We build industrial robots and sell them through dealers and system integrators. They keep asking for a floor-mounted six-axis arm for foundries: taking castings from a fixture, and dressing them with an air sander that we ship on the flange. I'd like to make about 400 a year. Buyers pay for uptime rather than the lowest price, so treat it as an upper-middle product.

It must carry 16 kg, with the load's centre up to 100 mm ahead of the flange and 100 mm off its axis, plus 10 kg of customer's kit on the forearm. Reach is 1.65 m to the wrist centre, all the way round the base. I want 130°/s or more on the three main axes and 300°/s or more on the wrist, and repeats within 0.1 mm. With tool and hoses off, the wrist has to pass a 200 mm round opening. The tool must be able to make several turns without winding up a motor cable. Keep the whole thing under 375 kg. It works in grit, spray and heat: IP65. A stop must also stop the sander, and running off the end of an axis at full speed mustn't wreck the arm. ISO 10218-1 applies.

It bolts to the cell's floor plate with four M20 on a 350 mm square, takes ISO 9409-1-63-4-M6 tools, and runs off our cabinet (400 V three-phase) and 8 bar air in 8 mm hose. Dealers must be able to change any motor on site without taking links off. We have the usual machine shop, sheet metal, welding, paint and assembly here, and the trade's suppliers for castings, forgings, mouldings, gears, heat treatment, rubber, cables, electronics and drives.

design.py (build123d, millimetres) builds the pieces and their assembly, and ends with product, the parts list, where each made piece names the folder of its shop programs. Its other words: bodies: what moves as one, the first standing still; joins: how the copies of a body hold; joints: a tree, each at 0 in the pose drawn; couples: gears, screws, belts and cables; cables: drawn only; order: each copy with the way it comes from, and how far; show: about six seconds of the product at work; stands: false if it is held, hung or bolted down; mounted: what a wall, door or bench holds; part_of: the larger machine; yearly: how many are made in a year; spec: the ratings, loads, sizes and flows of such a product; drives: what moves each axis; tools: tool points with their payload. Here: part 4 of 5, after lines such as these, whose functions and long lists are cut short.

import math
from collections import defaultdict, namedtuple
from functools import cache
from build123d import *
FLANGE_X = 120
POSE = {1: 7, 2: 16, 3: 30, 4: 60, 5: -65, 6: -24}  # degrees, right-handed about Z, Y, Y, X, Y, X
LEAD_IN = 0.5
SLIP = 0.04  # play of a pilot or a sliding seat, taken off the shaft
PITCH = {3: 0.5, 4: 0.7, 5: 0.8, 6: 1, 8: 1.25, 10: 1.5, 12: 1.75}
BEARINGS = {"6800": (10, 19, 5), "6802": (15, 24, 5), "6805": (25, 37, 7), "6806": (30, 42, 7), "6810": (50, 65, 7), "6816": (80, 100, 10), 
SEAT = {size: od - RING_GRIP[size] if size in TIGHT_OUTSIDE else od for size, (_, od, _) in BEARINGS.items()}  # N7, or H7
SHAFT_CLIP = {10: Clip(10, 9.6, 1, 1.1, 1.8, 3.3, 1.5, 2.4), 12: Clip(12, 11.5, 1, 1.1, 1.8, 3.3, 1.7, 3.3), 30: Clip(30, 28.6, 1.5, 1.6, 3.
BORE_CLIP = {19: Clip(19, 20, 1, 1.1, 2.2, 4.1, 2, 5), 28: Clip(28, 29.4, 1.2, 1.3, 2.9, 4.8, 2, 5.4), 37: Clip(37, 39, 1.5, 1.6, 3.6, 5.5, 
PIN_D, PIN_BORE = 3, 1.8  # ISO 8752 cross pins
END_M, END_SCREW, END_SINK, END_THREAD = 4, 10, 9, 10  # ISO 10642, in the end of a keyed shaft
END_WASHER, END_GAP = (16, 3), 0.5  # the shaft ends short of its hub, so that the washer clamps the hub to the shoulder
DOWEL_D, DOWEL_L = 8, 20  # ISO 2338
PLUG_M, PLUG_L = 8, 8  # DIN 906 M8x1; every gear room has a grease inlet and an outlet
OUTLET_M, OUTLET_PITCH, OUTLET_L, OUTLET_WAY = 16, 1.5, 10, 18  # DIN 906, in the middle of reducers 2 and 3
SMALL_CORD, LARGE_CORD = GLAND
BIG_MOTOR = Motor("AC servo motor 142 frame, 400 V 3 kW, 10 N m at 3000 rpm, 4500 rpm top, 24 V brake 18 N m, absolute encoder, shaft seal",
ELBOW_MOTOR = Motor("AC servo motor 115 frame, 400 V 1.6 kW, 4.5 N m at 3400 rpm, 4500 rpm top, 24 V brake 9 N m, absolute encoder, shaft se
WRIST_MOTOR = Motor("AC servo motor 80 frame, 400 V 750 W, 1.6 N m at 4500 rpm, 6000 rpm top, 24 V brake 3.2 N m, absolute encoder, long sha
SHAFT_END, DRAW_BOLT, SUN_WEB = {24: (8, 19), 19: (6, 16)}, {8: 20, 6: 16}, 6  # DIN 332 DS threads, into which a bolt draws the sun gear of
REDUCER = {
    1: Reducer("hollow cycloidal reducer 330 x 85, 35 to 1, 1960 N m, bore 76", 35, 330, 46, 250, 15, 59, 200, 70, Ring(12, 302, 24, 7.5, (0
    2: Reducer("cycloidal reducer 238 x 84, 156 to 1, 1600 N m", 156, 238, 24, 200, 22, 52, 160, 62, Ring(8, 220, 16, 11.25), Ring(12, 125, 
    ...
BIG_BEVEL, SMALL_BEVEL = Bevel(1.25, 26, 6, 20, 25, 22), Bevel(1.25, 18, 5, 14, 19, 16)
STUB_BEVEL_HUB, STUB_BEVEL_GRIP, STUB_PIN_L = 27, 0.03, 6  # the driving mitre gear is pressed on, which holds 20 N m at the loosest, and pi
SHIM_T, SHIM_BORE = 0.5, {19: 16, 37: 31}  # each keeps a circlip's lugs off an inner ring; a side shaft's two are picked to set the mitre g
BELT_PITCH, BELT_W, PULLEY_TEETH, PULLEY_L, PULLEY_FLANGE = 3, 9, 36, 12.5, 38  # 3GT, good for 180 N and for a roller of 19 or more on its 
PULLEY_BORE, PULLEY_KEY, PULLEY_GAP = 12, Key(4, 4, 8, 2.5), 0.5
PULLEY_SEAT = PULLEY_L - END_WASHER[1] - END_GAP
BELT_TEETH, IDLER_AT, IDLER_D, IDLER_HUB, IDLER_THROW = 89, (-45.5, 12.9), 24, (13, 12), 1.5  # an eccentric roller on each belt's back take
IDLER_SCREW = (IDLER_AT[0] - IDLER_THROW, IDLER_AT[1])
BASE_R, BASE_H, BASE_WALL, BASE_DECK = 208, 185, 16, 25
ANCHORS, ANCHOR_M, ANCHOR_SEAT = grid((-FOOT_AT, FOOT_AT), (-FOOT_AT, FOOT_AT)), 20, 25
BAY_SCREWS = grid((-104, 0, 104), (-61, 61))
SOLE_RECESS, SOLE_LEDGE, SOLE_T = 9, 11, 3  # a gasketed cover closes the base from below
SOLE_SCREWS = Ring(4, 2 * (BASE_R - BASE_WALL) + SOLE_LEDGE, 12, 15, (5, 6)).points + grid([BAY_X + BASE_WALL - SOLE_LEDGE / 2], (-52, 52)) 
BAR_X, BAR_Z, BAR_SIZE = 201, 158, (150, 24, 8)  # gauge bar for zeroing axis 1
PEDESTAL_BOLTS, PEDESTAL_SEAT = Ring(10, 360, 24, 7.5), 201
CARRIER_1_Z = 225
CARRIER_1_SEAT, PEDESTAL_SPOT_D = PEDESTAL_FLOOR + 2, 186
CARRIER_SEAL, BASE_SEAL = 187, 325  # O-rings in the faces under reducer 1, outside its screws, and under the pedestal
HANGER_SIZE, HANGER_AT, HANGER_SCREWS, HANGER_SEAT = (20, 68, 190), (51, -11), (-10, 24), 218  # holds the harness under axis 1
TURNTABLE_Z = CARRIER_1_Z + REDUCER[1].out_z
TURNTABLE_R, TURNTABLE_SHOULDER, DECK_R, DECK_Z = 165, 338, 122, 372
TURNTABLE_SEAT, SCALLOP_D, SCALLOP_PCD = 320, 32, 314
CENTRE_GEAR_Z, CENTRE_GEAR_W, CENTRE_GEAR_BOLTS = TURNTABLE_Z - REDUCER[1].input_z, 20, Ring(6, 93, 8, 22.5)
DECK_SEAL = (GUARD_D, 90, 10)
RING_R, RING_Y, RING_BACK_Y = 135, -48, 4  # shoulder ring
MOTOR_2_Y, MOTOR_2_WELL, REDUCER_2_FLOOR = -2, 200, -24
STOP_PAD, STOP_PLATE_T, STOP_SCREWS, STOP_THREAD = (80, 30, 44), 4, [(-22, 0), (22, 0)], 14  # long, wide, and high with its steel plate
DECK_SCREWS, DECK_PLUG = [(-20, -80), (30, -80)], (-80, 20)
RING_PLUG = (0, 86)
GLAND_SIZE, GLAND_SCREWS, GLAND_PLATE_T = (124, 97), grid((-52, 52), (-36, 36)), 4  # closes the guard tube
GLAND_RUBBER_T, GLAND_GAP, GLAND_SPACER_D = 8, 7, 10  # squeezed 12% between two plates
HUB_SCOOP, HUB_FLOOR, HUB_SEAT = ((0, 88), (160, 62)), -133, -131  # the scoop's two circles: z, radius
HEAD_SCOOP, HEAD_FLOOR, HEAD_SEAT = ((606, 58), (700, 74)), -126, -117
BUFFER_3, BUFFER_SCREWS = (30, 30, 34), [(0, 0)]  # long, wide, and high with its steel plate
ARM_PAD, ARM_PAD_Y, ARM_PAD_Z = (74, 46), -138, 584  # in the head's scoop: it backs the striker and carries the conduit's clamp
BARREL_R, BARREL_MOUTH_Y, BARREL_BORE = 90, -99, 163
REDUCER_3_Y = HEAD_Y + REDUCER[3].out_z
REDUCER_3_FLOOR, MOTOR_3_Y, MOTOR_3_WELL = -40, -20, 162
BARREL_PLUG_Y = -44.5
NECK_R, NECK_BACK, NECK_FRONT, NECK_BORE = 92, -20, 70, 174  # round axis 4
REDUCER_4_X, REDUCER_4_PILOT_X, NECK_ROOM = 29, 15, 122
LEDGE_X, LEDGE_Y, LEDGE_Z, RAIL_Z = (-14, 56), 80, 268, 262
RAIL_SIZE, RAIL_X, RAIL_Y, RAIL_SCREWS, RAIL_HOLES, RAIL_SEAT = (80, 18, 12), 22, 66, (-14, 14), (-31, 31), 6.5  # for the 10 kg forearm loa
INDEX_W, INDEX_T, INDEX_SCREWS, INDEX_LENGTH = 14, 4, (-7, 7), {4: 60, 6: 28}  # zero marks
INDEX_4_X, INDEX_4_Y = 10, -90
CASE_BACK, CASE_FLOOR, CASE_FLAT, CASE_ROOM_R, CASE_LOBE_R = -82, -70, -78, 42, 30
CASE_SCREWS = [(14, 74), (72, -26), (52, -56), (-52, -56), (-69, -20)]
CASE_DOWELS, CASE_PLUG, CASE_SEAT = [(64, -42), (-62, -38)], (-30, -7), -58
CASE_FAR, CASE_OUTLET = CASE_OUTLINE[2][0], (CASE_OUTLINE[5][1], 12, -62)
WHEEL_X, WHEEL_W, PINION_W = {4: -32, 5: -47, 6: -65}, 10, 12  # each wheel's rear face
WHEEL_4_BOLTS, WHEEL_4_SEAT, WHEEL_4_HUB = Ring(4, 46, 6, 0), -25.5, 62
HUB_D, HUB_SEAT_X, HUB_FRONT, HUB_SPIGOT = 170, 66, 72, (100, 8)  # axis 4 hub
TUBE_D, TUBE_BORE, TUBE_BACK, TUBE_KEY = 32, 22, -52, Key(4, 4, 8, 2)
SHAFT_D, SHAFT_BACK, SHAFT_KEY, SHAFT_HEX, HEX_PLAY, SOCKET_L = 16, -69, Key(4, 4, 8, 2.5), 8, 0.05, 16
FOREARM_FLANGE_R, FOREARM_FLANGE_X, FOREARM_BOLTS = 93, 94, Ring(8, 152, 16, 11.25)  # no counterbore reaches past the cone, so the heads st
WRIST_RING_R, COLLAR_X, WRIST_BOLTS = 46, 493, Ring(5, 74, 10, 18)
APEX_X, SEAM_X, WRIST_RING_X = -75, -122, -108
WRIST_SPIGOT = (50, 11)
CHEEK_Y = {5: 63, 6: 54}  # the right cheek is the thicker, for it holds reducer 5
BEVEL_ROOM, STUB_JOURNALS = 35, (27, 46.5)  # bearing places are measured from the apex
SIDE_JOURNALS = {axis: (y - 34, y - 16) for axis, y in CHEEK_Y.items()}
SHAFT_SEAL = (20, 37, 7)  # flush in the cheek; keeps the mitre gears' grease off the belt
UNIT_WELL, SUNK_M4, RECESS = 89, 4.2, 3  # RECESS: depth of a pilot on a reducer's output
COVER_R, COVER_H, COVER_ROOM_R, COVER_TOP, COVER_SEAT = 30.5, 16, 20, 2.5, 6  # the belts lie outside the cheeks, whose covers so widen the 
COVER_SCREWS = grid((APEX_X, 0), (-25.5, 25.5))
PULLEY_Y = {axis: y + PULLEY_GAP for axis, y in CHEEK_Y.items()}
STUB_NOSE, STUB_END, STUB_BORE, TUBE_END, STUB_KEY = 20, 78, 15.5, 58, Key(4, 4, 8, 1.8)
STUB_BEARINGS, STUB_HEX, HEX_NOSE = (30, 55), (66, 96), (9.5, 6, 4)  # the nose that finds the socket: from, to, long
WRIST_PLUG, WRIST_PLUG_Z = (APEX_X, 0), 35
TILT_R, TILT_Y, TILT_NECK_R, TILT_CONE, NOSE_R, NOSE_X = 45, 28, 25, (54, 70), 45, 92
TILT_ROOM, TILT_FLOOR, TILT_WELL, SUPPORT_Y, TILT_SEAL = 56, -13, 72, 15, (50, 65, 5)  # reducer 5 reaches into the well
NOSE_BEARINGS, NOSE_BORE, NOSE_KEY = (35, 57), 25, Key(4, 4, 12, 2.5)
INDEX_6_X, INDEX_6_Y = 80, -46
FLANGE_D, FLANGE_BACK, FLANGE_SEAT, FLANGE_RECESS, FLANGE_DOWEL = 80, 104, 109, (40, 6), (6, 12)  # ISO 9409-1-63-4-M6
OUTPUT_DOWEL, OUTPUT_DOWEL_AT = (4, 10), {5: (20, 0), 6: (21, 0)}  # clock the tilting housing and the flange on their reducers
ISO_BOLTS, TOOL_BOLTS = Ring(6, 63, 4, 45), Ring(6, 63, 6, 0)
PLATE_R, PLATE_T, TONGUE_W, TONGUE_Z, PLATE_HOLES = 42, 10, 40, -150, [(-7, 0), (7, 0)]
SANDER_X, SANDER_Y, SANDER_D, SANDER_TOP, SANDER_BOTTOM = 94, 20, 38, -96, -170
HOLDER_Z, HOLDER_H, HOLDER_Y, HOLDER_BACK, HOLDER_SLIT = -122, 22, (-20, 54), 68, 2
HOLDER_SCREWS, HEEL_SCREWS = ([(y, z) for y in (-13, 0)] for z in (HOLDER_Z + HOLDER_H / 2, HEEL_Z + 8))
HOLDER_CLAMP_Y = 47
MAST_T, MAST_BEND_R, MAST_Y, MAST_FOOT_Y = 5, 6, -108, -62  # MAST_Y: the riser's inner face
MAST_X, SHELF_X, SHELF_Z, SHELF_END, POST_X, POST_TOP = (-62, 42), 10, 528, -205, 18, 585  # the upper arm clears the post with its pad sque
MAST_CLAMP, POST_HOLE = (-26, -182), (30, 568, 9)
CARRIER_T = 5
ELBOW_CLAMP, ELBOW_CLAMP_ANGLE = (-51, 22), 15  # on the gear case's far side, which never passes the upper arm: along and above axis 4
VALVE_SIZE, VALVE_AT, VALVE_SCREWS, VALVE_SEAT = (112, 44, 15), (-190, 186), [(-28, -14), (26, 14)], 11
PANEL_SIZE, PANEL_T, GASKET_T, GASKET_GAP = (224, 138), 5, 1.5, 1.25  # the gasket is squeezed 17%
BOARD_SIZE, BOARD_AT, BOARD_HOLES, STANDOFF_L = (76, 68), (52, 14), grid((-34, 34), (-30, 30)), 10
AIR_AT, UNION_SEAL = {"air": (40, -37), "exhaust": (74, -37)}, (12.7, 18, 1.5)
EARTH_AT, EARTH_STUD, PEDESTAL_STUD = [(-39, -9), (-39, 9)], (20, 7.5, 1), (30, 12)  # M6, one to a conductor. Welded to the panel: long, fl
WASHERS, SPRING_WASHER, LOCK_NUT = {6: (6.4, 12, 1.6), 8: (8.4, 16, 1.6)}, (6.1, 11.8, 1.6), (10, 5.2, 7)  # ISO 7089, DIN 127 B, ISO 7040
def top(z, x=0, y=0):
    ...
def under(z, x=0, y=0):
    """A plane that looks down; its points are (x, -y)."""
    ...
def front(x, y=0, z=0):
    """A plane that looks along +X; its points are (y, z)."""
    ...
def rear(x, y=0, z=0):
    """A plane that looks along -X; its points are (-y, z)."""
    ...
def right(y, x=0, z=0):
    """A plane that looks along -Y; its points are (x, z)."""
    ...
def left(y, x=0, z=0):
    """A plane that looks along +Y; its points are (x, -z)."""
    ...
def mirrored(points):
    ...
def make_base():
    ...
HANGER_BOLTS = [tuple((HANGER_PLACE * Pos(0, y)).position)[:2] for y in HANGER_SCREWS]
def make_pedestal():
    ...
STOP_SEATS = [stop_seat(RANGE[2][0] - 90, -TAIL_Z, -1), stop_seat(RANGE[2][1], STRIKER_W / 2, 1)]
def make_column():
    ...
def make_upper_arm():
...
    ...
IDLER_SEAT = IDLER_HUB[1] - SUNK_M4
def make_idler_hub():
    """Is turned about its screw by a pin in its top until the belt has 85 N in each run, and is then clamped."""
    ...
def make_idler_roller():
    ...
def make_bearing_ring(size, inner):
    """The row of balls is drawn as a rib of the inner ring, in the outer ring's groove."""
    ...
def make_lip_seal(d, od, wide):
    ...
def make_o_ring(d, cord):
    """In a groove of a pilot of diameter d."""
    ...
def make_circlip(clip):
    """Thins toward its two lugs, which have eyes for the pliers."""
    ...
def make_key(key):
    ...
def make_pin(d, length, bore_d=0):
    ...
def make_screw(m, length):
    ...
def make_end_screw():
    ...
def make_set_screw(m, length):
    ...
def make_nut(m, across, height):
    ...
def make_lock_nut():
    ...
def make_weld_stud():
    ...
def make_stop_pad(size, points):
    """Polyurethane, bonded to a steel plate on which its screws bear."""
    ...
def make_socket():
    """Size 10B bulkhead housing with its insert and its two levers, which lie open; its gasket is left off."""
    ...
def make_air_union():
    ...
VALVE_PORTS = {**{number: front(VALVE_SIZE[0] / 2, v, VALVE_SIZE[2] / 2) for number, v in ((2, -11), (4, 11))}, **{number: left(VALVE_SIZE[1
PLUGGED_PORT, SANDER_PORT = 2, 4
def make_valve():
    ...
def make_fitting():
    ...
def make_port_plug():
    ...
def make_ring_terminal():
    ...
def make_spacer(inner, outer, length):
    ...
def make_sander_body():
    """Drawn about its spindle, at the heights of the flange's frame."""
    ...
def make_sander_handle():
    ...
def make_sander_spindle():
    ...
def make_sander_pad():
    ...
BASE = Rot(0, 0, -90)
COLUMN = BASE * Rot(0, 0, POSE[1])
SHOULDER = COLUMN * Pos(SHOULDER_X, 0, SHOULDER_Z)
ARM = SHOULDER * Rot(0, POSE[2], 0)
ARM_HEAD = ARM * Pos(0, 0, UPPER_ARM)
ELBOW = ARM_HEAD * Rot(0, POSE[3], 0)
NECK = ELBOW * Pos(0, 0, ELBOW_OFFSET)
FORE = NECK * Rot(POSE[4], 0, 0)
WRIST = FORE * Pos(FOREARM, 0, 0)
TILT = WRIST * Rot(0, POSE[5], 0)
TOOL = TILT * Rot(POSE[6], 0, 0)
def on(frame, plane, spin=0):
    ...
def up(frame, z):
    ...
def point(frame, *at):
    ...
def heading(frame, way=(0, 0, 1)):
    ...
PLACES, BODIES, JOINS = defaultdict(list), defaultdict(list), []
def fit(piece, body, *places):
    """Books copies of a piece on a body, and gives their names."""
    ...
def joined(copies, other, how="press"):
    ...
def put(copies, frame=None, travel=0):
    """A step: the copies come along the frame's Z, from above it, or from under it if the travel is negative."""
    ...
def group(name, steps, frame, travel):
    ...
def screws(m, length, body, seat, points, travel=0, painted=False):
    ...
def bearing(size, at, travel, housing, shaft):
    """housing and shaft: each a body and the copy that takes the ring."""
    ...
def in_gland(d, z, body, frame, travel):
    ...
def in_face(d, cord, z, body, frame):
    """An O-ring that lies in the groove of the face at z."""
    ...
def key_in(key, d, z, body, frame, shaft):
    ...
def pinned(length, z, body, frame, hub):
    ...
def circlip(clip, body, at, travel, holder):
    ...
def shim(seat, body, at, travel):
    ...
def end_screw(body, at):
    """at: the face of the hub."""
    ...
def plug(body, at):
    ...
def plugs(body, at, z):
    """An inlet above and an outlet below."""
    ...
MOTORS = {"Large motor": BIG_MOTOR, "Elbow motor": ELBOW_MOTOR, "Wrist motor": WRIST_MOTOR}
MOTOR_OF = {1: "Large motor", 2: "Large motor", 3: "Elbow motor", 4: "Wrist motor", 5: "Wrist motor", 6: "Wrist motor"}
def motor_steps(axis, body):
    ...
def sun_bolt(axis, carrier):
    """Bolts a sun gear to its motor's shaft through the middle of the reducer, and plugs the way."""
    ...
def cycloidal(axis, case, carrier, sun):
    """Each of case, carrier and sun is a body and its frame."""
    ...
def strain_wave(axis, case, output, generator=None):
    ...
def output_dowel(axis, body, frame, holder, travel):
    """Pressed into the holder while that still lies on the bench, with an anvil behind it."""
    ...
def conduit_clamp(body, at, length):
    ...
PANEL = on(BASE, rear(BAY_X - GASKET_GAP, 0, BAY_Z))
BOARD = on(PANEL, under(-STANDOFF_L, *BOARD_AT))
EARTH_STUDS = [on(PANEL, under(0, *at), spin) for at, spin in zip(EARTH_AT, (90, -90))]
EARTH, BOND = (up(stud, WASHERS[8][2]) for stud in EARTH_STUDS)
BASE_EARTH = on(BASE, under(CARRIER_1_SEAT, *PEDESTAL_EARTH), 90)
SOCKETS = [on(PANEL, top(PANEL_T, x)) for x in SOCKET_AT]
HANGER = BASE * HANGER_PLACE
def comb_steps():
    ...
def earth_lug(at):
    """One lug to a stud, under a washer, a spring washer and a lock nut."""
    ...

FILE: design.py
def base_steps():
    unit, outside, bar = REDUCER[1], up(PANEL, PANEL_T), on(BASE, front(BAR_X, 0, BAR_Z + BAR_SIZE[1] / 2))
    cover = SOLE_RECESS - GASKET_GAP - SOLE_T
    closed = put(fit("Base", "base", BASE)) + put(fit("Sole gasket", "base", up(BASE, SOLE_RECESS - GASKET_T)), BASE, -20) + put(fit("Sole cover", "base", up(BASE, cover)), BASE, -20)
    steps = group("base", closed + screws(4, 12, "base", on(BASE, under(cover)), SOLE_SCREWS), None, 0) + put(fit("Anchor bolt", "base", *(BASE * Pos(*p, ANCHOR_SEAT) for p in ANCHORS)), BASE, 40)
    panel = put(fit("Connector panel", "base", PANEL)) + put(joined(fit("Earth stud", "base", *EARTH_STUDS), "Connector panel-1", "weld"), PANEL, -10)
    panel += put(fit("Motor socket", "base", SOCKETS[0]) + fit("Signal socket", "base", SOCKETS[1]), PANEL, 40) + screws(4, 8, "base", up(outside, 4), PANEL_SOCKET_SCREWS, 40)
    for at in AIR_AT.values():
        panel += put(fit("Union seal", "base", outside * Pos(*at)), PANEL, 10) + put(fit("Air union", "base", outside * Pos(*at, UNION_SEAL[2])), PANEL, 30) + put(fit("Union nut", "base", on(PANEL, under(0, *at))), PANEL, -30)
    panel += put(fit("Washer M8", "base", *EARTH_STUDS), PANEL, -25) + earth_lug(EARTH) + earth_lug(BOND)
    panel += put(fit("Board spacer", "base", *(PANEL * Pos(*p, -STANDOFF_L) for p in PANEL_BOARD_SCREWS)), PANEL, -20)
    panel += put(fit("Encoder board", "base", BOARD), BOARD, 20) + screws(3, 16, "base", up(BOARD, BOARD_T), BOARD_HOLES)
    steps += put(fit("Gauge bar", "base", bar), bar, 20) + screws(8, 20, "base", up(bar, BAR_SIZE[2]), [(0, 0)])
    case = on(COLUMN, under(TURNTABLE_Z))
    pedestal = put(fit("Pedestal", "base", BASE)) + put(joined(fit("Guard tube", "base", BASE), "Pedestal-1"), BASE, -200)
    pedestal += put(fit("Harness hanger", "base", HANGER), BASE, -30) + screws(6, 25, "base", up(BASE, HANGER_SEAT), HANGER_BOLTS, 60) + in_face(CARRIER_SEAL, LARGE_CORD, CARRIER_1_Z, "base", BASE)
    pedestal += group("reducer 1", cycloidal(1, ("column", case), ("base", on(BASE, under(TURNTABLE_Z))), ("centre gear", case)), BASE, 170) + plug("column", up(on(case, DRAIN_1), -1))
    pedestal += screws(unit.out_bolts.m, 35, "base", on(BASE, under(CARRIER_1_SEAT)), unit.out_bolts.points, 60) + comb_steps()
    pedestal += put(fit(f"Set screw M6x{PEDESTAL_STUD[0]}", "base", up(BASE_EARTH, PEDESTAL_STUD[0] - PEDESTAL_STUD[1])), BASE_EARTH, 20) + earth_lug(BASE_EARTH)
    steps += in_face(BASE_SEAL, LARGE_CORD, BASE_H, "base", BASE) + group("pedestal", pedestal, BASE, 190) + screws(PEDESTAL_BOLTS.m, 30, "base", up(BASE, PEDESTAL_SEAT), PEDESTAL_BOLTS.points, 130, painted=True)
    return steps + put(fit("Panel gasket", "base", up(PANEL, -GASKET_GAP)), PANEL, 20) + group("panel", panel, PANEL, 60) + screws(5, 12, "base", outside, BAY_SCREWS)


MAST_CLAMP_AT = COLUMN * Pos(*MAST_CLAMP, SHELF_Z + MAST_T) * Rot(90, 0, 0)


GLAND_TOP = DECK_Z + 2 * GLAND_PLATE_T + GLAND_GAP


def gland_steps():
    between = up(COLUMN, DECK_Z + GLAND_PLATE_T)
    steps = put(fit("Gland plate", "column", up(COLUMN, DECK_Z)), BASE, 30) + put(fit("Gland rubber", "column", up(between, (GLAND_GAP - GLAND_RUBBER_T) / 2)), BASE, 30)
    steps += put(fit("Gland spacer", "column", *(between * Pos(*p) for p in GLAND_SCREWS)), BASE, 30) + put(fit("Gland plate", "column", up(between, GLAND_GAP)), BASE, 30)
    return steps + screws(6, 25, "column", up(COLUMN, GLAND_TOP), GLAND_SCREWS)


def column_steps():
    gear, deck, ring, unit = up(COLUMN, CENTRE_GEAR_Z), up(COLUMN, DECK_Z), on(SHOULDER, right(RING_Y)), REDUCER[2]
    steps = put(fit("Centre gear", "centre gear", gear), BASE, 80) + screws(CENTRE_GEAR_BOLTS.m, 25, "centre gear", up(gear, CENTRE_GEAR_SEAT), CENTRE_GEAR_BOLTS.points, 80)
    steps += bearing("6816", up(COLUMN, CENTRE_BEARING_Z), 50, ("column", "Column-1"), ("centre gear", "Centre gear-1"))
    steps += put(fit("Column", "column", COLUMN), BASE, 110) + screws(REDUCER[1].case_bolts.m, 45, "column", up(COLUMN, TURNTABLE_SEAT), REDUCER[1].case_bolts.points, 100, painted=True)
    steps += put(joined(fit("Deck seal", "column", on(deck, under(0))), "Column-1"), BASE, 40) + plug("column", deck * Pos(*DECK_PLUG)) + gland_steps() + motor_steps(1, "column")
    steps += group("reducer 2", cycloidal(2, ("column", ring), ("upper arm", on(ARM, right(RING_Y))), ("rotor 2", ring * Rot(0, 0, 180))), ring, 60)
    steps += screws(unit.case_bolts.m, 40, "column", up(ring, unit.flange), unit.case_bolts.points, painted=True)
    steps += plug("column", on(SHOULDER, left(MOTOR_2_Y)) * Pos(*RING_PLUG)) + motor_steps(2, "column") + sun_bolt(2, on(ARM, right(RING_Y)))
    for seat in (on(COLUMN, plane) for plane in STOP_SEATS):
        steps += put(fit("Stop pad", "column", seat), ring, 40) + screws(6, 16, "column", up(seat, STOP_PLATE_T), STOP_SCREWS, 60)
    steps += put(fit("Conduit mast", "column", COLUMN), BASE, 40) + screws(6, 16, "column", up(deck, MAST_T), DECK_SCREWS) + conduit_clamp("column", MAST_CLAMP_AT, 55)
    return steps + put(fit("Upper arm", "upper arm", ARM), ring, 70) + screws(unit.out_bolts.m, 40, "upper arm", on(ARM, right(HUB_SEAT)), unit.out_bolts.points, 100, painted=True)


ROLLING = on(FORE, front(0))
STUB = on(WRIST, rear(APEX_X), 180)
SIDE = {5: on(WRIST, right(0, APEX_X), 180), 6: on(WRIST, left(0, APEX_X), 180)}
CROSS, NOSE = on(WRIST, left(0)), on(TILT, front(0), 190 + POSE[5])
SEAT_5 = on(WRIST, left(-CHEEK_Y[5]))
CHEEK = {5: on(WRIST, right(-CHEEK_Y[5])), 6: on(WRIST, left(CHEEK_Y[6]))}


def side_shaft(axis, body, at, housing):
    """A shaft with its two bearings and its mitre gear, as one cartridge between two shims, behind a circlip and a lip seal."""
    gear, length = ("Driven mitre gear", 20) if axis == 5 else ("Small mitre gear", 12)
    (near, far), seat, shaft, wheel = SIDE_JOURNALS[axis], SEAT["6805"], fit(f"Axis {axis} side shaft", body, at), fit(gear, body, at)
    steps = put(shaft) + bearing("6805", up(at, near), -40, ("forearm", housing), (body, *shaft)) + bearing("6805", up(at, far), 30, ("forearm", housing), (body, *shaft))
    steps += shim(seat, "forearm", up(at, near - SHIM_T), -25) + put(wheel, at, -25) + pinned(length, SIDE_BEVEL[axis].pin, body, at, *wheel)
    steps = group(body, steps, at, 70) + shim(seat, "forearm", up(at, far + JOURNAL_W), 25) + circlip(BORE_CLIP[seat], "forearm", up(at, far + JOURNAL_W + SHIM_T), 25, housing)
    return steps + put(joined(fit("Shaft seal", "forearm", on(at, under(CHEEK_Y[axis]))), housing), at, 25)


def stub_steps():
    """The two stubs, one within the other, that the forearm's tube and shaft take hold of. Their circlips are pushed home with a sleeve."""
    inner, stub, core, wrist = STUB * Rot(0, 0, 90), ("tube", "Hollow stub-1"), ("shaft", "Inner stub-1"), ("forearm", "Wrist body-1")
    (near, far), driving = STUB_JOURNALS, joined(fit("Driving mitre gear", "tube", STUB), stub[1])
    steps = put(fit("Hollow stub", "tube", STUB)) + bearing("6805", up(STUB, near), -30, wrist, stub) + bearing("6805", up(STUB, far), 40, wrist, stub) + put(driving, STUB, -25)
    for pin in (on(STUB * Rot(0, 0, angle), front((STUB_BEVEL_HUB - LEAD_IN) / 2 - STUB_PIN_L, 0, BIG_BEVEL.pin)) for angle in (0, 180)):
        steps += put(joined(fit(f"Spring pin {PIN_D}x{STUB_PIN_L}", "tube", pin), *driving), pin, 15)
    gear = fit("Small mitre gear", "shaft", inner)
    steps += group("inner stub", put(fit("Inner stub", "shaft", inner)) + put(gear, STUB, -20) + pinned(12, SMALL_BEVEL.pin, "shaft", inner, *gear), STUB, -90)
    spacers = fit("Stub spacer", "shaft", up(STUB, INNER_CLIP_Z - STUB_SPACER_L), up(STUB, STUB_BEARINGS[1] - STUB_SPACER_L))
    steps += bearing("6800", up(STUB, STUB_BEARINGS[0]), 70, stub, core) + put(spacers[:1], STUB, 70) + circlip(SHAFT_CLIP[10], "shaft", up(STUB, INNER_CLIP_Z), 60, core[1]) + put(spacers[1:], STUB, 60)
    steps += bearing("6800", up(STUB, STUB_BEARINGS[1]), 50, stub, core) + shim(19, "tube", up(STUB, STUB_BACK), 40) + circlip(BORE_CLIP[19], "tube", up(STUB, OUTER_CLIP_Z), 40, stub[1])
    steps = group("stubs", steps, STUB, 70) + shim(37, "forearm", up(STUB, far + JOURNAL_W), 50) + circlip(BORE_CLIP[37], "forearm", up(STUB, APEX_X - STUB_CLIP_X), 50, wrist[1])
    return steps + key_in(STUB_KEY, JOURNAL_D, STUB_KEY_Z, "tube", STUB, stub[1])


def belt_steps(axis, *shafts):
    """Each of the two shafts is a body, its frame and its copy."""
    cover, idler, shoulder, steps = CHEEK[axis], CHEEK[axis] * Pos(*IDLER_AT), PULLEY_Y[axis], []
    for kind, (body, at, shaft) in zip(("Flanged", "Plain"), shafts):
        steps += key_in(PULLEY_KEY, PULLEY_BORE, shoulder + PULLEY_SEAT / 2, body, at, shaft) + put(fit(f"{kind} pulley", body, up(at, shoulder)), at, 25) + end_screw(body, up(at, shoulder + PULLEY_SEAT + END_GAP))
    steps += put(fit("Belt", "forearm", up(cover, PULLEY_GAP + PULLEY_L / 2)), cover, 25)
    steps += put(fit("Idler hub", "forearm", idler) + fit("Idler roller", f"idler {axis}", idler), cover, 25) + screws(4, 16, "forearm", up(cover, IDLER_SEAT), [IDLER_SCREW])
    return steps + put(fit("Belt cover", "forearm", cover), cover, 30) + screws(4, 12, "forearm", up(cover, COVER_SEAT), COVER_SCREWS, painted=True)


def wrist_steps():
    unit, tilt, support = REDUCER[5], ("tilt", "Tilt housing-1"), on(TILT, left(SUPPORT_Y))
    stubs, sides = stub_steps(), {axis: side_shaft(axis, f"side shaft {axis}", at, "Wrist body-1") for axis, at in SIDE.items()}
    steps = put(fit("Wrist body", "forearm", WRIST)) + sides[6] + stubs + sides[5] + plugs("forearm", WRIST * Pos(*WRIST_PLUG), WRIST_PLUG_Z - 2)
    steps += in_gland(WRIST_SPIGOT[0], WRIST_GLAND, "forearm", on(WRIST, rear(SEAM_X)), 60)
    output = ("tilt", on(TILT, left(-CHEEK_Y[5])))
    housing = put(fit("Tilt housing", "tilt", TILT)) + output_dowel(5, *output, tilt[1], -20) + bearing("6810", support, 30, tilt, ("forearm", "Trunnion-1"))
    housing += put(joined(fit("Tilt seal", "tilt", on(TILT, right(TILT_Y))), tilt[1]), support, 20) + plugs("tilt", TILT, TILT_R - 1)
    steps += group("tilt housing", housing, on(WRIST, front(0)), 110)
    steps += group("reducer 5", strain_wave(5, ("forearm", SEAT_5), output, ("wave 5", SEAT_5)), SEAT_5, -60)
    steps += screws(unit.case_bolts.m, 10, "forearm", on(SEAT_5, under(SUNK_M4)), unit.case_bolts.points, painted=True) + screws(unit.out_bolts.m, 12, "tilt", on(TILT, left(TILT_FLOOR)), unit.out_bolts.points, 100)
    steps += group("trunnion", put(fit("Trunnion", "forearm", CROSS)) + in_gland(unit.body, TRUNNION_GLAND, "forearm", CROSS, -40) + side_shaft(6, "cross shaft", CROSS, "Trunnion-1"), CROSS, 60)
    steps += screws(unit.case_bolts.m, 10, "forearm", up(CHEEK[6], -SUNK_M4), unit.case_bolts.points, painted=True)
    steps += belt_steps(5, ("side shaft 5", SIDE[5], "Axis 5 side shaft-1"), ("wave 5", on(WRIST, right(0)), "Reducer 5 wave generator-1"))
    steps += belt_steps(6, ("side shaft 6", SIDE[6], "Axis 6 side shaft-1"), ("cross shaft", CROSS, "Axis 6 side shaft-2"))
    unit, shaft, gear = REDUCER[6], ("nose shaft", "Nose shaft-1"), fit("Small mitre gear", "nose shaft", NOSE)
    nose = put(fit("Nose shaft", "nose shaft", NOSE)) + bearing("6902", up(NOSE, NOSE_BEARINGS[0]), -40, tilt, shaft) + bearing("6902", up(NOSE, NOSE_BEARINGS[1]), 30, tilt, shaft)
    nose += put(gear, NOSE, -20) + pinned(12, SMALL_BEVEL.pin, "nose shaft", NOSE, *gear) + key_in(NOSE_KEY, unit.bore, NOSE_KEY_Z, "nose shaft", NOSE, shaft[1])
    seat, flange, index = on(TILT, front(NOSE_X)), on(TOOL, front(0)), on(TILT, right(INDEX_6_Y, INDEX_6_X))
    steps += group("nose shaft", nose, NOSE, 100) + circlip(BORE_CLIP[28], "tilt", on(TILT, front(NOSE_CLIP_X)), 40, tilt[1])
    steps += put(fit("Reducer 6 wave generator", "nose shaft", up(NOSE, NOSE_X)), NOSE, 40) + end_screw("nose shaft", up(NOSE, NOSE_END + END_GAP))
    output = ("flange", up(flange, NOSE_X))
    steps += group("reducer 6", strain_wave(6, ("tilt", seat), output) + output_dowel(6, *output, "Reducer 6 flexspline-1", 20), NOSE, 40) + screws(unit.case_bolts.m, 16, "tilt", up(seat, unit.flange - SUNK_M4), unit.case_bolts.points)
    steps += put(fit("Tool flange", "flange", flange), flange, 20) + screws(unit.out_bolts.m, 12, "flange", up(flange, FLANGE_SEAT), unit.out_bolts.points, 30)
    return steps + put(fit("Axis 6 index", "tilt", index), index, 15) + screws(4, 8, "tilt", up(index, INDEX_T), [(x, 0) for x in INDEX_SCREWS])


CARRIER = on(ELBOW, right(CASE_FLAT))
VALVE = CARRIER * Pos(*VALVE_AT, CARRIER_T)
ELBOW_CLAMP_AT = NECK * Pos(ELBOW_CLAMP[0], CASE_FAR, ELBOW_CLAMP[1]) * Rot(0, 90 - ELBOW_CLAMP_ANGLE, 0)
ARM_CLAMP_AT = ARM * Pos(0, ARM_PAD_Y, ARM_PAD_Z) * Rot(0, 0, 180)


def elbow_steps():
    unit, seat, neck = REDUCER[3], on(ELBOW, right(REDUCER_3_Y)), on(NECK, front(0))
    steps = put(fit("Elbow", "elbow", ELBOW)) + group("reducer 3", cycloidal(3, ("elbow", seat), ("upper arm", on(ARM_HEAD, right(REDUCER_3_Y))), ("rotor 3", seat * Rot(0, 0, 180))), seat, 90)
    steps += screws(unit.case_bolts.m, 35, "elbow", up(seat, unit.flange), unit.case_bolts.points, 60) + motor_steps(3, "elbow") + sun_bolt(3, on(ARM_HEAD, right(REDUCER_3_Y)))
    steps += plug("elbow", on(ELBOW, rear(2 - BARREL_R, BARREL_PLUG_Y)))
    for seat in (on(ELBOW, plane) for plane in BUFFER_SEATS):
        steps += put(fit("Elbow buffer", "elbow", seat), seat, 20) + screws(6, 16, "elbow", up(seat, STOP_PLATE_T), BUFFER_SCREWS, 50)
    unit, seat = REDUCER[4], up(neck, REDUCER_4_X)
    steps += group("reducer 4", strain_wave(4, ("elbow", seat), ("forearm", up(ROLLING, REDUCER_4_X)), ("wheel 4", seat)), neck, 100)
    steps += screws(unit.case_bolts.m, 25, "elbow", up(seat, unit.flange), unit.case_bolts.points, 60)
    steps += put(fit("Axis 4 wheel", "wheel 4", neck), neck, -30) + screws(WHEEL_4_BOLTS.m, 20, "wheel 4", on(neck, under(WHEEL_4_SEAT)), WHEEL_4_BOLTS.points, 40)
    tube, shaft = ("tube", "Drive tube-1"), ("shaft", "Drive shaft-1")
    hub = put(fit("Drive tube", "tube", ROLLING)) + bearing("6806", up(ROLLING, HUB_FACE_X), -140, ("forearm", "Forearm hub-1"), tube) + put(fit("Forearm hub", "forearm", ROLLING), neck, 450)
    steps += group("tube", hub, neck, 140) + screws(unit.out_bolts.m, 20, "forearm", up(ROLLING, HUB_SEAT_X), unit.out_bolts.points, 40) + in_gland(HUB_SPIGOT[0], HUB_GLAND, "forearm", ROLLING, 430)
    steps += circlip(SHAFT_CLIP[30], "tube", up(ROLLING, TUBE_GROOVES[1]), -25, tube[1]) + key_in(TUBE_KEY, 30, WHEEL_X[5] + WHEEL_W / 2, "tube", ROLLING, tube[1])
    steps += put(fit("Axis 5 wheel", "tube", ROLLING), neck, -25) + circlip(SHAFT_CLIP[30], "tube", up(ROLLING, WHEEL_X[5] - SHAFT_CLIP[30].t), -15, tube[1])
    steps += group("shaft", put(fit("Drive shaft", "shaft", ROLLING)) + bearing("6802", up(ROLLING, SHAFT_BEARING_X), 20, tube, shaft), neck, 570)
    steps += bearing("6901", up(ROLLING, TUBE_BACK), -30, tube, shaft) + key_in(SHAFT_KEY, 12, WHEEL_X[6] + WHEEL_W / 2, "shaft", ROLLING, shaft[1])
    steps += put(fit("Axis 6 wheel", "shaft", ROLLING), neck, -25) + circlip(SHAFT_CLIP[12], "shaft", up(ROLLING, WHEEL_X[6] - SHAFT_CLIP[12].t), -15, shaft[1])
    steps += put(joined(fit(f"Dowel {DOWEL_D}x{DOWEL_L}", "elbow", *(neck * Pos(*p, NECK_BACK - DOWEL_L / 2) for p in CASE_DOWELS)), "Elbow-1"), neck, -20)
    case = put(fit("Gear case", "elbow", neck)) + plug("elbow", on(neck, under(CASE_BACK, *CASE_PLUG))) + plug("elbow", up(on(neck, right(*CASE_OUTLET)), -1))
    steps += group("gear case", case, neck, -70) + screws(6, 50, "elbow", on(NECK, rear(CASE_SEAT)), mirrored(CASE_SCREWS), 90)
    steps += put(fit("Forearm", "forearm", FORE), neck, 440) + screws(FOREARM_BOLTS.m, 40, "forearm", up(ROLLING, FOREARM_FLANGE_X), FOREARM_BOLTS.points, painted=True)
    steps += group("wrist", wrist_steps(), neck, 60)  # before the motors, while tube and shaft turn freely to take the key and the hexagon
    for u, v in WRIST_BOLTS.points:  # each is laid into its flute, then pushed forward
        at = on(FORE, rear(COLLAR_X)) * Pos(u, v)
        steps.append({"put": fit(f"Painted screw M{WRIST_BOLTS.m}x16", "forearm", at), "path": [[18 * c for c in heading(at)], [30 * c for c in heading(at, (u, v, 0))]]})
    steps += [step for axis in MOTOR_PLACES for step in motor_steps(axis, "elbow")]
    for rail in (on(ELBOW, top(RAIL_Z, RAIL_X, side * RAIL_Y)) for side in (1, -1)):
        steps += put(fit("Load rail", "elbow", rail), rail, 30) + screws(5, 16, "elbow", up(rail, RAIL_SEAT), [(x, 0) for x in RAIL_SCREWS])
    index = on(NECK, right(INDEX_4_Y, INDEX_4_X))
    steps += put(fit("Axis 4 index", "elbow", index), index, 15) + screws(4, 12, "elbow", up(index, INDEX_T), [(x, 0) for x in INDEX_SCREWS], painted=True)
    steps += conduit_clamp("elbow", ELBOW_CLAMP_AT, 60)
    carrier = put(fit("Harness carrier", "elbow", CARRIER))
    ports = [step for number, port in VALVE_PORTS.items() for step in put(fit("Port plug" if number == PLUGGED_PORT else "Push-in fitting", "elbow", on(VALVE, port)), on(VALVE, port), 15)]
    carrier += group("valve", put(fit("Valve", "elbow", VALVE)) + ports, VALVE, 20) + screws(4, 16, "elbow", up(VALVE, VALVE_SEAT), VALVE_SCREWS)
    steps += group("harness carrier", carrier, CARRIER, 80) + screws(5, 12, "elbow", up(CARRIER, CARRIER_T), CARRIER_SCREWS)
    return group("elbow", steps, on(ARM, left(0)), 60) + screws(REDUCER[3].out_bolts.m, 25, "upper arm", on(ARM_HEAD, right(HEAD_SEAT)), REDUCER[3].out_bolts.points, 70, painted=True)


SANDER = TOOL * Pos(SANDER_X, SANDER_Y, 0)


def tool_steps():
    plate, middle = on(TOOL, front(FLANGE_X)), HOLDER_Z + HOLDER_H / 2
    sander = joined(fit("Sander body", "flange", SANDER), "Tool holder-1", "clamp") + fit("Sander handle", "flange", SANDER) + fit("Sander spindle", "pad", SANDER)
    steps = put(sander) + put(fit("Sander pad", "pad", SANDER), TOOL, -20) + put(fit("Tool holder", "flange", TOOL), TOOL, 40) + screws(5, 40, "flange", plate, [(HOLDER_CLAMP_Y, middle)])
    steps += put(fit("Tool plate", "flange", plate), plate, 20) + screws(5, 20, "flange", up(plate, PLATE_T), HOLDER_SCREWS + HEEL_SCREWS)
    dowel = put(joined(fit("Dowel {}x{}".format(*FLANGE_DOWEL), "flange", plate * Pos(*FLANGE_DOWEL_AT, PLATE_SPIGOT_H - FLANGE_DOWEL[1])), "Tool flange-1"), plate, 20)
    return dowel + group("tool", steps, plate, 80) + screws(6, 20, "flange", up(plate, PLATE_T), TOOL_BOLTS.points)


ORDER = base_steps() + column_steps() + elbow_steps() + conduit_clamp("upper arm", ARM_CLAMP_AT, 60) + tool_steps()


def laid(piece, shape):
    return [place * shape for place in PLACES[piece]]


if __name__ == "__main__":
    assembly = Compound(children=[
        *laid("Base", make_base()),  # Base
        *laid("Sole gasket", make_sole_gasket()),  # Sole gasket
        *laid("Sole cover", make_sole_cover()),  # Sole cover
        *laid("Anchor bolt", make_screw(ANCHOR_M, ANCHOR_SEAT)),  # Anchor bolt
        *laid("Connector panel", make_connector_panel()),  # Connector panel
        *laid("Motor socket", make_socket()),  # Motor socket
        *laid("Signal socket", make_socket()),  # Signal socket
        *laid("Air union", make_air_union()),  # Air union
        *laid("Union seal", make_spacer(*UNION_SEAL)),  # Union seal
        *laid("Union nut", make_nut(12, 19, 6)),  # Union nut
        *laid("Earth terminal", make_ring_terminal()),  # Earth terminal
        *laid("Earth stud", make_weld_stud()),  # Earth stud
        *laid("Spring washer", make_spacer(*SPRING_WASHER)),  # Spring washer
        *laid("Lock nut M6", make_lock_nut()),  # Lock nut M6
        *laid("Board spacer", make_spacer(3.2, 6, STANDOFF_L)),  # Board spacer
        *laid("Encoder board", make_encoder_board()),  # Encoder board
        *laid("Gauge bar", make_gauge_bar()),  # Gauge bar
        *laid("Pedestal", make_pedestal()),  # Pedestal
        *laid("Guard tube", make_guard_tube()),  # Guard tube
        *laid("Harness hanger", make_harness_hanger()),  # Harness hanger
        *laid("Lead clamp half", make_lead_clamp_half()),  # Lead clamp half
        *laid("Reducer 1 case", make_cycloidal_case(REDUCER[1])),  # Reducer 1 case
        *laid("Reducer 1 carrier", make_cycloidal_carrier(REDUCER[1])),  # Reducer 1 carrier
        *laid("Reducer 1 input", make_cycloidal_input(REDUCER[1])),  # Reducer 1 input
        *laid("Reducer 1 main bearing", make_main_bearing(REDUCER[1])),  # Reducer 1 main bearing
        *laid("Reducer 1 disc", make_cycloidal_disc(REDUCER[1])),  # Reducer 1 disc
        *laid("Reducer 1 crank", make_cycloidal_crank(REDUCER[1])),  # Reducer 1 crank
        *laid("Clamp half", make_clamp_half()),  # Clamp half
        *laid("Clamp plate", make_clamp_plate()),  # Clamp plate
        *laid("Panel gasket", make_panel_gasket()),  # Panel gasket
        *laid("Centre gear", make_centre_gear()),  # Centre gear
        *laid("Column", make_column()),  # Column
        *laid("Deck seal", make_lip_seal(*DECK_SEAL)),  # Deck seal
        *laid("Grease plug", make_set_screw(PLUG_M, PLUG_L)),  # Grease plug
        *laid("Outlet plug", make_set_screw(OUTLET_M, OUTLET_L)),  # Outlet plug
        *laid("Gland plate", make_gland_plate()),  # Gland plate
        *laid("Gland rubber", make_gland_rubber()),  # Gland rubber
        *laid("Gland spacer", make_spacer(6.4, GLAND_SPACER_D, GLAND_GAP)),  # Gland spacer

        *laid("Large motor case", make_motor_case(BIG_MOTOR)),  # Large motor case
        *laid("Large motor stator", make_motor_stator(BIG_MOTOR)),  # Large motor stator
        *laid("Large motor brake", make_motor_brake(BIG_MOTOR)),  # Large motor brake
        *laid("Large motor encoder", make_motor_encoder(BIG_MOTOR)),  # Large motor encoder
        *laid("Large motor bearing", make_motor_bearing(BIG_MOTOR)),  # Large motor bearing
        *laid("Large motor rotor", make_motor_rotor(BIG_MOTOR)),  # Large motor rotor
        *laid("Axis 1 pinion", make_pinion(1)),  # Axis 1 pinion
        *laid("Reducer 2 case", make_cycloidal_case(REDUCER[2])),  # Reducer 2 case
        *laid("Reducer 2 carrier", make_cycloidal_carrier(REDUCER[2])),  # Reducer 2 carrier
        *laid("Reducer 2 input", make_cycloidal_input(REDUCER[2], BIG_MOTOR, RING_Y - MOTOR_2_Y)),  # Reducer 2 input
        *laid("Reducer 2 main bearing", make_main_bearing(REDUCER[2])),  # Reducer 2 main bearing
        *laid("Reducer 2 disc", make_cycloidal_disc(REDUCER[2])),  # Reducer 2 disc
        *laid("Reducer 2 crank", make_cycloidal_crank(REDUCER[2])),  # Reducer 2 crank
        *laid("Stop pad", make_stop_pad(STOP_PAD, STOP_SCREWS)),  # Stop pad
        *laid("Conduit mast", make_conduit_mast()),  # Conduit mast
        *laid("Upper arm", make_upper_arm()),  # Upper arm
        *laid("Elbow buffer", make_stop_pad(BUFFER_3, BUFFER_SCREWS)),  # Elbow buffer
        *laid("Elbow", make_elbow()),  # Elbow
        *laid("Reducer 3 case", make_cycloidal_case(REDUCER[3])),  # Reducer 3 case
        *laid("Reducer 3 carrier", make_cycloidal_carrier(REDUCER[3])),  # Reducer 3 carrier
        *laid("Reducer 3 input", make_cycloidal_input(REDUCER[3], ELBOW_MOTOR, REDUCER_3_Y - MOTOR_3_Y)),  # Reducer 3 input
        *laid("Reducer 3 main bearing", make_main_bearing(REDUCER[3])),  # Reducer 3 main bearing
        *laid("Reducer 3 disc", make_cycloidal_disc(REDUCER[3])),  # Reducer 3 disc
        *laid("Reducer 3 crank", make_cycloidal_crank(REDUCER[3])),  # Reducer 3 crank
        *laid("Elbow motor case", make_motor_case(ELBOW_MOTOR)),  # Elbow motor case
        *laid("Elbow motor stator", make_motor_stator(ELBOW_MOTOR)),  # Elbow motor stator
        *laid("Elbow motor brake", make_motor_brake(ELBOW_MOTOR)),  # Elbow motor brake
        *laid("Elbow motor encoder", make_motor_encoder(ELBOW_MOTOR)),  # Elbow motor encoder
        *laid("Elbow motor bearing", make_motor_bearing(ELBOW_MOTOR)),  # Elbow motor bearing
        *laid("Elbow motor rotor", make_motor_rotor(ELBOW_MOTOR)),  # Elbow motor rotor
        *laid("Reducer 4 case", make_strain_wave_case(REDUCER[4])),  # Reducer 4 case
        *laid("Reducer 4 flexspline", make_strain_wave_output(REDUCER[4])),  # Reducer 4 flexspline
        *laid("Reducer 4 wave generator", make_wave_generator(REDUCER[4])),  # Reducer 4 wave generator
        *laid("Axis 4 wheel", make_wheel_4()),  # Axis 4 wheel
        *laid("Forearm hub", make_forearm_hub()),  # Forearm hub
        *laid("Drive tube", make_drive_tube()),  # Drive tube
        *laid("Axis 5 wheel", make_wheel_5()),  # Axis 5 wheel
        *laid("Drive shaft", make_drive_shaft()),  # Drive shaft
        *laid("Axis 6 wheel", make_wheel_6()),  # Axis 6 wheel
        *laid("Gear case", make_gear_case()),  # Gear case
        *laid("Wrist motor case", make_motor_case(WRIST_MOTOR)),  # Wrist motor case
        *laid("Wrist motor stator", make_motor_stator(WRIST_MOTOR)),  # Wrist motor stator
        *laid("Wrist motor brake", make_motor_brake(WRIST_MOTOR)),  # Wrist motor brake
        *laid("Wrist motor encoder", make_motor_encoder(WRIST_MOTOR)),  # Wrist motor encoder
        *laid("Wrist motor bearing", make_motor_bearing(WRIST_MOTOR)),  # Wrist motor bearing
        *laid("Wrist motor rotor", make_motor_rotor(WRIST_MOTOR)),  # Wrist motor rotor
        *laid("Axis 4 pinion", make_pinion(4)),  # Axis 4 pinion
        *laid("Axis 5 pinion", make_pinion(5)),  # Axis 5 pinion
        *laid("Axis 6 pinion", make_pinion(6)),  # Axis 6 pinion
        *laid("Forearm", make_forearm()),  # Forearm
        *laid("Wrist body", make_wrist_body()),  # Wrist body
        *laid("Hollow stub", make_hollow_stub()),  # Hollow stub
        *laid("Driving mitre gear", make_bevel_gear(BIG_BEVEL, STUB_NOSE, STUB_BEVEL_HUB)),  # Driving mitre gear
        *laid("Small mitre gear", make_bevel_gear(SMALL_BEVEL, SMALL_BORE)),  # Small mitre gear
        *laid("Inner stub", make_inner_stub()),  # Inner stub
        *laid("Stub spacer", make_stub_spacer()),  # Stub spacer
        *laid("Axis 5 side shaft", make_side_shaft(5)),  # Axis 5 side shaft
        *laid("Driven mitre gear", make_bevel_gear(BIG_BEVEL, BIG_BORE, gap_on_x=True)),  # Driven mitre gear
        *laid("Axis 6 side shaft", make_side_shaft(6)),  # Axis 6 side shaft
        *laid("Shim 19", make_spacer(SHIM_BORE[19], 19 - SLIP, SHIM_T)),  # Shim 19
        *laid("Shim 37", make_spacer(SHIM_BORE[37], 37 - SLIP, SHIM_T)),  # Shim 37
        *laid("Shaft seal", make_lip_seal(*SHAFT_SEAL)),  # Shaft seal
        *laid("Tilt housing", make_tilt_housing()),  # Tilt housing
        *laid("Tilt seal", make_lip_seal(*TILT_SEAL)),  # Tilt seal
        *laid("Reducer 5 case", make_strain_wave_case(REDUCER[5])),  # Reducer 5 case
        *laid("Reducer 5 flexspline", make_strain_wave_output(REDUCER[5])),  # Reducer 5 flexspline
        *laid("Reducer 5 wave generator", make_wave_generator(REDUCER[5])),  # Reducer 5 wave generator
        *laid("Reducer 5 input bearing", make_unit_bearing(*INPUT_BEARING)),  # Reducer 5 input bearing
        *laid("Reducer 5 output bearing", make_unit_bearing(*OUTPUT_BEARING)),  # Reducer 5 output bearing
        *laid("Trunnion", make_trunnion()),  # Trunnion
        *laid("Flanged pulley", make_pulley(flanged=True)),  # Flanged pulley
        *laid("Plain pulley", make_pulley(flanged=False)),  # Plain pulley
        *laid("End washer", make_end_washer()),  # End washer
        *laid("Belt", make_belt()),  # Belt
        *laid("Idler hub", make_idler_hub()),  # Idler hub
        *laid("Idler roller", make_idler_roller()),  # Idler roller
        *laid("Belt cover", make_belt_cover()),  # Belt cover
        *laid("Nose shaft", make_nose_shaft()),  # Nose shaft
        *laid("Reducer 6 case", make_strain_wave_case(REDUCER[6])),  # Reducer 6 case
        *laid("Reducer 6 flexspline", make_strain_wave_output(REDUCER[6])),  # Reducer 6 flexspline
        *laid("Reducer 6 wave generator", make_wave_generator(REDUCER[6])),  # Reducer 6 wave generator
        *laid("Tool flange", make_tool_flange()),  # Tool flange
        *laid("Axis 6 index", make_index(6)),  # Axis 6 index
        *laid("Load rail", make_load_rail()),  # Load rail
        *laid("Axis 4 index", make_index(4)),  # Axis 4 index
        *laid("Harness carrier", make_harness_carrier()),  # Harness carrier
        *laid("Port plug", make_port_plug()),  # Port plug
        *laid("Push-in fitting", make_fitting()),  # Push-in fitting
        *laid("Valve", make_valve()),  # Valve
        *laid("Sander body", make_sander_body()),  # Sander body
        *laid("Sander handle", make_sander_handle()),  # Sander handle
        *laid("Sander spindle", make_sander_spindle()),  # Sander spindle
        *laid("Sander pad", make_sander_pad()),  # Sander pad
        *laid("Tool holder", make_tool_holder()),  # Tool holder
        *laid("Tool plate", make_tool_plate()),  # Tool plate
        *laid("Bearing 6800 outer ring", make_bearing_ring("6800", inner=False)),  # Bearing 6800 outer ring
        *laid("Bearing 6800 inner ring", make_bearing_ring("6800", inner=True)),  # Bearing 6800 inner ring
        *laid("Bearing 6802 outer ring", make_bearing_ring("6802", inner=False)),  # Bearing 6802 outer ring
        *laid("Bearing 6802 inner ring", make_bearing_ring("6802", inner=True)),  # Bearing 6802 inner ring
        *laid("Bearing 6805 outer ring", make_bearing_ring("6805", inner=False)),  # Bearing 6805 outer ring
        *laid("Bearing 6805 inner ring", make_bearing_ring("6805", inner=True)),  # Bearing 6805 inner ring
        *laid("Bearing 6806 outer ring", make_bearing_ring("6806", inner=False)),  # Bearing 6806 outer ring
        *laid("Bearing 6806 inner ring", make_bearing_ring("6806", inner=True)),  # Bearing 6806 inner ring
        *laid("Bearing 6810 outer ring", make_bearing_ring("6810", inner=False)),  # Bearing 6810 outer ring
        *laid("Bearing 6810 inner ring", make_bearing_ring("6810", inner=True)),  # Bearing 6810 inner ring
        *laid("Bearing 6816 outer ring", make_bearing_ring("6816", inner=False)),  # Bearing 6816 outer ring
        *laid("Bearing 6816 inner ring", make_bearing_ring("6816", inner=True)),  # Bearing 6816 inner ring
        *laid("Bearing 6901 outer ring", make_bearing_ring("6901", inner=False)),  # Bearing 6901 outer ring
        *laid("Bearing 6901 inner ring", make_bearing_ring("6901", inner=True)),  # Bearing 6901 inner ring
        *laid("Bearing 6902 outer ring", make_bearing_ring("6902", inner=False)),  # Bearing 6902 outer ring
        *laid("Bearing 6902 inner ring", make_bearing_ring("6902", inner=True)),  # Bearing 6902 inner ring
        *laid("Circlip 10", make_circlip(SHAFT_CLIP[10])),  # Circlip 10
        *laid("Circlip 12", make_circlip(SHAFT_CLIP[12])),  # Circlip 12
        *laid("Circlip 19", make_circlip(BORE_CLIP[19])),  # Circlip 19
        *laid("Circlip 28", make_circlip(BORE_CLIP[28])),  # Circlip 28
        *laid("Circlip 30", make_circlip(SHAFT_CLIP[30])),  # Circlip 30
        *laid("Circlip 37", make_circlip(BORE_CLIP[37])),  # Circlip 37
        *laid("Countersunk screw M4x10", make_end_screw()),  # Countersunk screw M4x10
        *laid("Dowel 4x10", make_pin(*OUTPUT_DOWEL)),  # Dowel 4x10
        *laid("Dowel 6x12", make_pin(*FLANGE_DOWEL)),  # Dowel 6x12
        *laid("Dowel 8x20", make_pin(DOWEL_D, DOWEL_L)),  # Dowel 8x20
        *laid("Key 4x4x8", make_key(TUBE_KEY)),  # Key 4x4x8
        *laid("Key 4x4x12", make_key(NOSE_KEY)),  # Key 4x4x12
        *laid("Key 5x5x16", make_key(WRIST_MOTOR.key)),  # Key 5x5x16
        *laid("Key 6x6x20", make_key(ELBOW_MOTOR.key)),  # Key 6x6x20
        *laid("Key 8x7x25", make_key(BIG_MOTOR.key)),  # Key 8x7x25
        *laid("O-ring 47.5x1.5", make_o_ring(50, SMALL_CORD)),  # O-ring 47.5x1.5
        *laid("O-ring 67.5x1.5", make_o_ring(70, SMALL_CORD)),  # O-ring 67.5x1.5
        *laid("O-ring 90x2", make_o_ring(93, LARGE_CORD)),  # O-ring 90x2
        *laid("O-ring 97.5x1.5", make_o_ring(100, SMALL_CORD)),  # O-ring 97.5x1.5
        *laid("O-ring 107.5x1.5", make_o_ring(110, SMALL_CORD)),  # O-ring 107.5x1.5
        *laid("O-ring 112.5x1.5", make_o_ring(115, SMALL_CORD)),  # O-ring 112.5x1.5
        *laid("O-ring 127x2", make_o_ring(130, LARGE_CORD)),  # O-ring 127x2
        *laid("O-ring 127.5x1.5", make_o_ring(130, SMALL_CORD)),  # O-ring 127.5x1.5
        *laid("O-ring 184x2", make_o_ring(CARRIER_SEAL, LARGE_CORD)),  # O-ring 184x2
        *laid("O-ring 197x2", make_o_ring(200, LARGE_CORD)),  # O-ring 197x2
        *laid("O-ring 247x2", make_o_ring(250, LARGE_CORD)),  # O-ring 247x2
        *laid("O-ring 322x2", make_o_ring(BASE_SEAL, LARGE_CORD)),  # O-ring 322x2
        *laid("Painted screw M4x10", make_screw(4, 10)),  # Painted screw M4x10
        *laid("Painted screw M4x12", make_screw(4, 12)),  # Painted screw M4x12
        *laid("Painted screw M5x16", make_screw(5, 16)),  # Painted screw M5x16
        *laid("Painted screw M8x40", make_screw(8, 40)),  # Painted screw M8x40
        *laid("Painted screw M10x25", make_screw(10, 25)),  # Painted screw M10x25
        *laid("Painted screw M10x30", make_screw(10, 30)),  # Painted screw M10x30
        *laid("Painted screw M12x40", make_screw(12, 40)),  # Painted screw M12x40
        *laid("Painted screw M12x45", make_screw(12, 45)),  # Painted screw M12x45
        *laid("Screw M3x16", make_screw(3, 16)),  # Screw M3x16
        *laid("Screw M4x8", make_screw(4, 8)),  # Screw M4x8
        *laid("Screw M4x12", make_screw(4, 12)),  # Screw M4x12
        *laid("Screw M4x16", make_screw(4, 16)),  # Screw M4x16
        *laid("Screw M4x20", make_screw(4, 20)),  # Screw M4x20
        *laid("Screw M5x12", make_screw(5, 12)),  # Screw M5x12
        *laid("Screw M5x16", make_screw(5, 16)),  # Screw M5x16
        *laid("Screw M5x20", make_screw(5, 20)),  # Screw M5x20
        *laid("Screw M5x25", make_screw(5, 25)),  # Screw M5x25
        *laid("Screw M5x35", make_screw(5, 35)),  # Screw M5x35
        *laid("Screw M5x40", make_screw(5, 40)),  # Screw M5x40
        *laid("Screw M5x55", make_screw(5, 55)),  # Screw M5x55
        *laid("Screw M5x60", make_screw(5, 60)),  # Screw M5x60
        *laid("Screw M6x16", make_screw(6, 16)),  # Screw M6x16
        *laid("Screw M6x20", make_screw(6, 20)),  # Screw M6x20
        *laid("Screw M6x25", make_screw(6, 25)),  # Screw M6x25
        *laid("Screw M6x35", make_screw(6, 35)),  # Screw M6x35
        *laid("Screw M6x50", make_screw(6, 50)),  # Screw M6x50
        *laid("Screw M8x20", make_screw(8, 20)),  # Screw M8x20
        *laid("Screw M8x25", make_screw(8, 25)),  # Screw M8x25
        *laid("Screw M10x25", make_screw(10, 25)),  # Screw M10x25
        *laid("Screw M12x35", make_screw(12, 35)),  # Screw M12x35
        *laid("Set screw M4x5", make_set_screw(4, 5)),  # Set screw M4x5
        *laid("Set screw M6x6", make_set_screw(6, 6)),  # Set screw M6x6
        *laid("Set screw M6x30", make_set_screw(6, PEDESTAL_STUD[0])),  # Set screw M6x30
        *laid("Spring pin 3x6", make_pin(PIN_D, STUB_PIN_L, PIN_BORE)),  # Spring pin 3x6
        *laid("Spring pin 3x12", make_pin(PIN_D, 12, PIN_BORE)),  # Spring pin 3x12
        *laid("Spring pin 3x20", make_pin(PIN_D, 20, PIN_BORE)),  # Spring pin 3x20
        *laid("Washer M6", make_spacer(*WASHERS[6])),  # Washer M6
        *laid("Washer M8", make_spacer(*WASHERS[8])),  # Washer M8
    ])


# ---- Materials and bought parts
RED, BLACK = "#d8321e paint", "black paint"
IRON, CAST_ALUMINIUM, GEAR_STEEL, SHAFT_STEEL, BAR_ALUMINIUM, SHEET = "ductile iron", "aluminium A356", "alloy steel 42CrMo4", "steel C45", "aluminium 6061-T6", "structural steel S355"
MADE = [
    (IRON, RED, ["Base", "Pedestal", "Column", "Upper arm", "Wrist body"]),
    (CAST_ALUMINIUM, RED, ["Elbow", "Forearm", "Tilt housing"]),
    (GEAR_STEEL, "steel", ["Centre gear", "Axis 1 pinion", "Axis 4 pinion", "Axis 5 pinion", "Axis 6 pinion", "Axis 4 wheel", "Axis 5 wheel", "Axis 6 wheel"]),
    (SHAFT_STEEL, "steel", ["Guard tube", "Drive tube", "Drive shaft", "Hollow stub", "Inner stub", "Stub spacer", "Axis 5 side shaft", "Axis 6 side shaft", "Nose shaft"]),
    (SHAFT_STEEL, RED, ["Trunnion"]),
    (SHAFT_STEEL, "blackened steel", ["Tool flange"]),
    (BAR_ALUMINIUM, RED, ["Belt cover"]),
    (BAR_ALUMINIUM, BLACK, ["Gear case"]),
    (BAR_ALUMINIUM, "aluminium", ["Forearm hub", "Harness hanger", "Load rail", "Tool plate", "Tool holder"]),
    ("acetal (POM)", "black plastic", ["Clamp half", "Lead clamp half"]),
    (SHEET, BLACK, ["Conduit mast", "Harness carrier", "Clamp plate", "Connector panel", "Gland plate", "Axis 6 index"]),
    (SHEET, RED, ["Axis 4 index"]),
    ("mild steel S235", "zinc steel", ["Gauge bar", "Sole cover", "End washer"]),
    ("rubber NBR", "black rubber", ["Panel gasket", "Sole gasket", "Gland rubber"]),
    ("FR4", "green", ["Encoder board"]),
]
PIECES = {name: {"folder": name.lower().replace(" ", "_"), "material": material, "finish": finish} for material, finish, names in MADE for name in names}


def buy(piece, name, material=None, finish=None, grams=None, **more):
    PIECES[piece] = {"bought": name, **{word: value for word, value in (("material", material), ("finish", finish), ("grams", grams)) if value}, **more}


def thread(plane, points, d, depth, male=False, pitch=None):
    return [{"male": male, "d": d, "pitch": pitch or PITCH[d], "from": point(plane.location, *p, 0), "to": point(plane.location, *p, -depth)} for p in points]


MOTOR_PARTS = {"case": ("aluminium", BLACK, 0.32), "stator": ("electrical steel and copper", "copper", 0.33), "rotor": ("steel and magnets", "steel", 0.21),
               "brake": ("steel and copper", "zinc steel", 0.11), "encoder": ("aluminium and electronics", "grey plastic", 0.016), "bearing": ("bearing steel", "steel", 0.007)}  # with each part's share of the mass
for name, motor in MOTORS.items():
    for part, (material, finish, share) in MOTOR_PARTS.items():
        buy(f"{name} {part}", motor.name, material, finish, round(1000 * motor.kg * share))
REDUCER_GRAMS = {1: (21000, 10500, 550, 300, 1600, 145), 2: (7800, 7600, 220, 240, 1200, 175), 3: (2050, 2500, 110, 165, 450, 75), 4: (1950, 600, 650), 5: (770, 180, 135, 17, 80), 6: (660, 195, 95)}
for axis, unit in REDUCER.items():
    parts = ("case", "carrier", "input", "main bearing", "disc", "crank") if axis < 4 else ("case", "flexspline", "wave generator", "input bearing", "output bearing")
    for part, grams in zip(parts, REDUCER_GRAMS[axis]):
        buy(f"Reducer {axis} {part}", unit.name, "alloy steel", RED if part == "case" and axis in (1, 2, 5, 6) else "steel", grams)
    PIECES[f"Reducer {axis} {parts[1]}"]["threads"] = thread(top(unit.out_z), unit.out_bolts.points, unit.out_bolts.m, CARRIER_THREAD if axis < 4 else OUTPUT_THREAD)
PIECES["Reducer 1 case"]["threads"] = thread(under(0), REDUCER[1].case_bolts.points, REDUCER[1].case_bolts.m, CASE_THREAD) + thread(DRAIN_1, [(0, 0)], PLUG_M, PLUG_L + 4, pitch=1)
for axis in (2, 3):
    motor = MOTORS[MOTOR_OF[axis]]
    PIECES[f"Reducer {axis} carrier"]["threads"] += thread(top(REDUCER[axis].out_z), [(0, 0)], OUTLET_M, OUTLET_L + 4, pitch=OUTLET_PITCH)
    PIECES[f"{MOTOR_OF[axis]} rotor"]["threads"] = thread(top(motor.shaft_l), [(0, 0)], *SHAFT_END[motor.shaft_d])
PIECES["Reducer 1 input"]["threads"] = thread(under(REDUCER[1].input_z), CENTRE_GEAR_BOLTS.points, CENTRE_GEAR_BOLTS.m, INPUT_THREAD)
PIECES["Reducer 4 wave generator"]["threads"] = thread(under(REDUCER[4].input_z), WHEEL_4_BOLTS.points, WHEEL_4_BOLTS.m, INPUT_THREAD)
PIECES["Reducer 5 case"]["threads"] = thread(under(0), COVER_SCREWS[2:], 4, COVER_THREAD)
PIECES["Reducer 5 wave generator"]["threads"] = thread(under(REDUCER[5].input_z), [(0, 0)], END_M, END_THREAD)
# Screws are class 12.9, countersunk ones 10.9; all go in with threadlocker, which also seals the panel's tapped holes. The earth studs have lock nuts, and bare metal round them.
# In or on aluminium they get the torque of class 8.8, which puts 250 MPa under a head. The A356 castings go out to a heat treater for T6 before they are machined.
STANDARDS = {"Screw": ("ISO4762", "blackened steel"), "Painted screw": ("ISO4762", RED), "Set screw": ("ISO4026", None), "Dowel": ("ISO2338", None), "O-ring": ("ORING", None),
             "Countersunk screw": ("ISO10642", "blackened steel"), "Washer": ("ISO7089", None), "Lock nut": ("ISO7040", None)}
for piece in PLACES:
    kind, _, size = piece.rpartition(" ")
    if kind in STANDARDS:
        buy(piece, f"{STANDARDS[kind][0]} {size}", finish=STANDARDS[kind][1])
    elif kind == "Key":
        buy(piece, f"parallel key DIN6885 A {size.replace('x', ' x ')}, steel C45", "steel C45", "bright steel")
    elif kind == "Spring pin":
        buy(piece, f"slotted spring pin ISO 8752 {size.replace('x', ' x ')}, heavy duty, 6.32 kN", "spring steel", "oiled spring steel", flexible=True)
    elif kind == "Circlip":
        clip, standard = (SHAFT_CLIP[int(size)], "shaft circlip DIN 471") if int(size) in SHAFT_CLIP else (BORE_CLIP[int(size)], "bore circlip DIN 472")
        buy(piece, f"{standard} {clip.seat} x {clip.t}, groove {clip.groove} x {clip.width}", "spring steel", "blackened spring steel", flexible=True)
    elif kind == "Shim":
        buy(piece, f"bearing shim {SHIM_BORE[int(size)]} x {size}, 0.3 to 0.7 thick in steps of 0.02", "spring steel", "bright steel")
    elif kind.startswith("Bearing"):
        size = kind.split()[1]
        buy(piece, "sealed ball bearing {}-2RS C3, {} x {} x {}".format(size, *BEARINGS[size]), "bearing steel", "ground steel")
for piece, (d, od, wide), rubber in (("Deck seal", DECK_SEAL, "nbr"), ("Tilt seal", TILT_SEAL, "nbr"), ("Shaft seal", SHAFT_SEAL, "fkm")):
    buy(piece, f"rotary shaft seal {d} x {od} x {wide}, type A, {rubber}", "rubber", "black rubber")
buy("Grease plug", "taper screw plug DIN906 M8x1, steel, hexagon socket 4", "mild steel S235", "blackened steel", 2.5, threads=thread(top(0), [(0, 0)], PLUG_M, PLUG_L, True, 1))
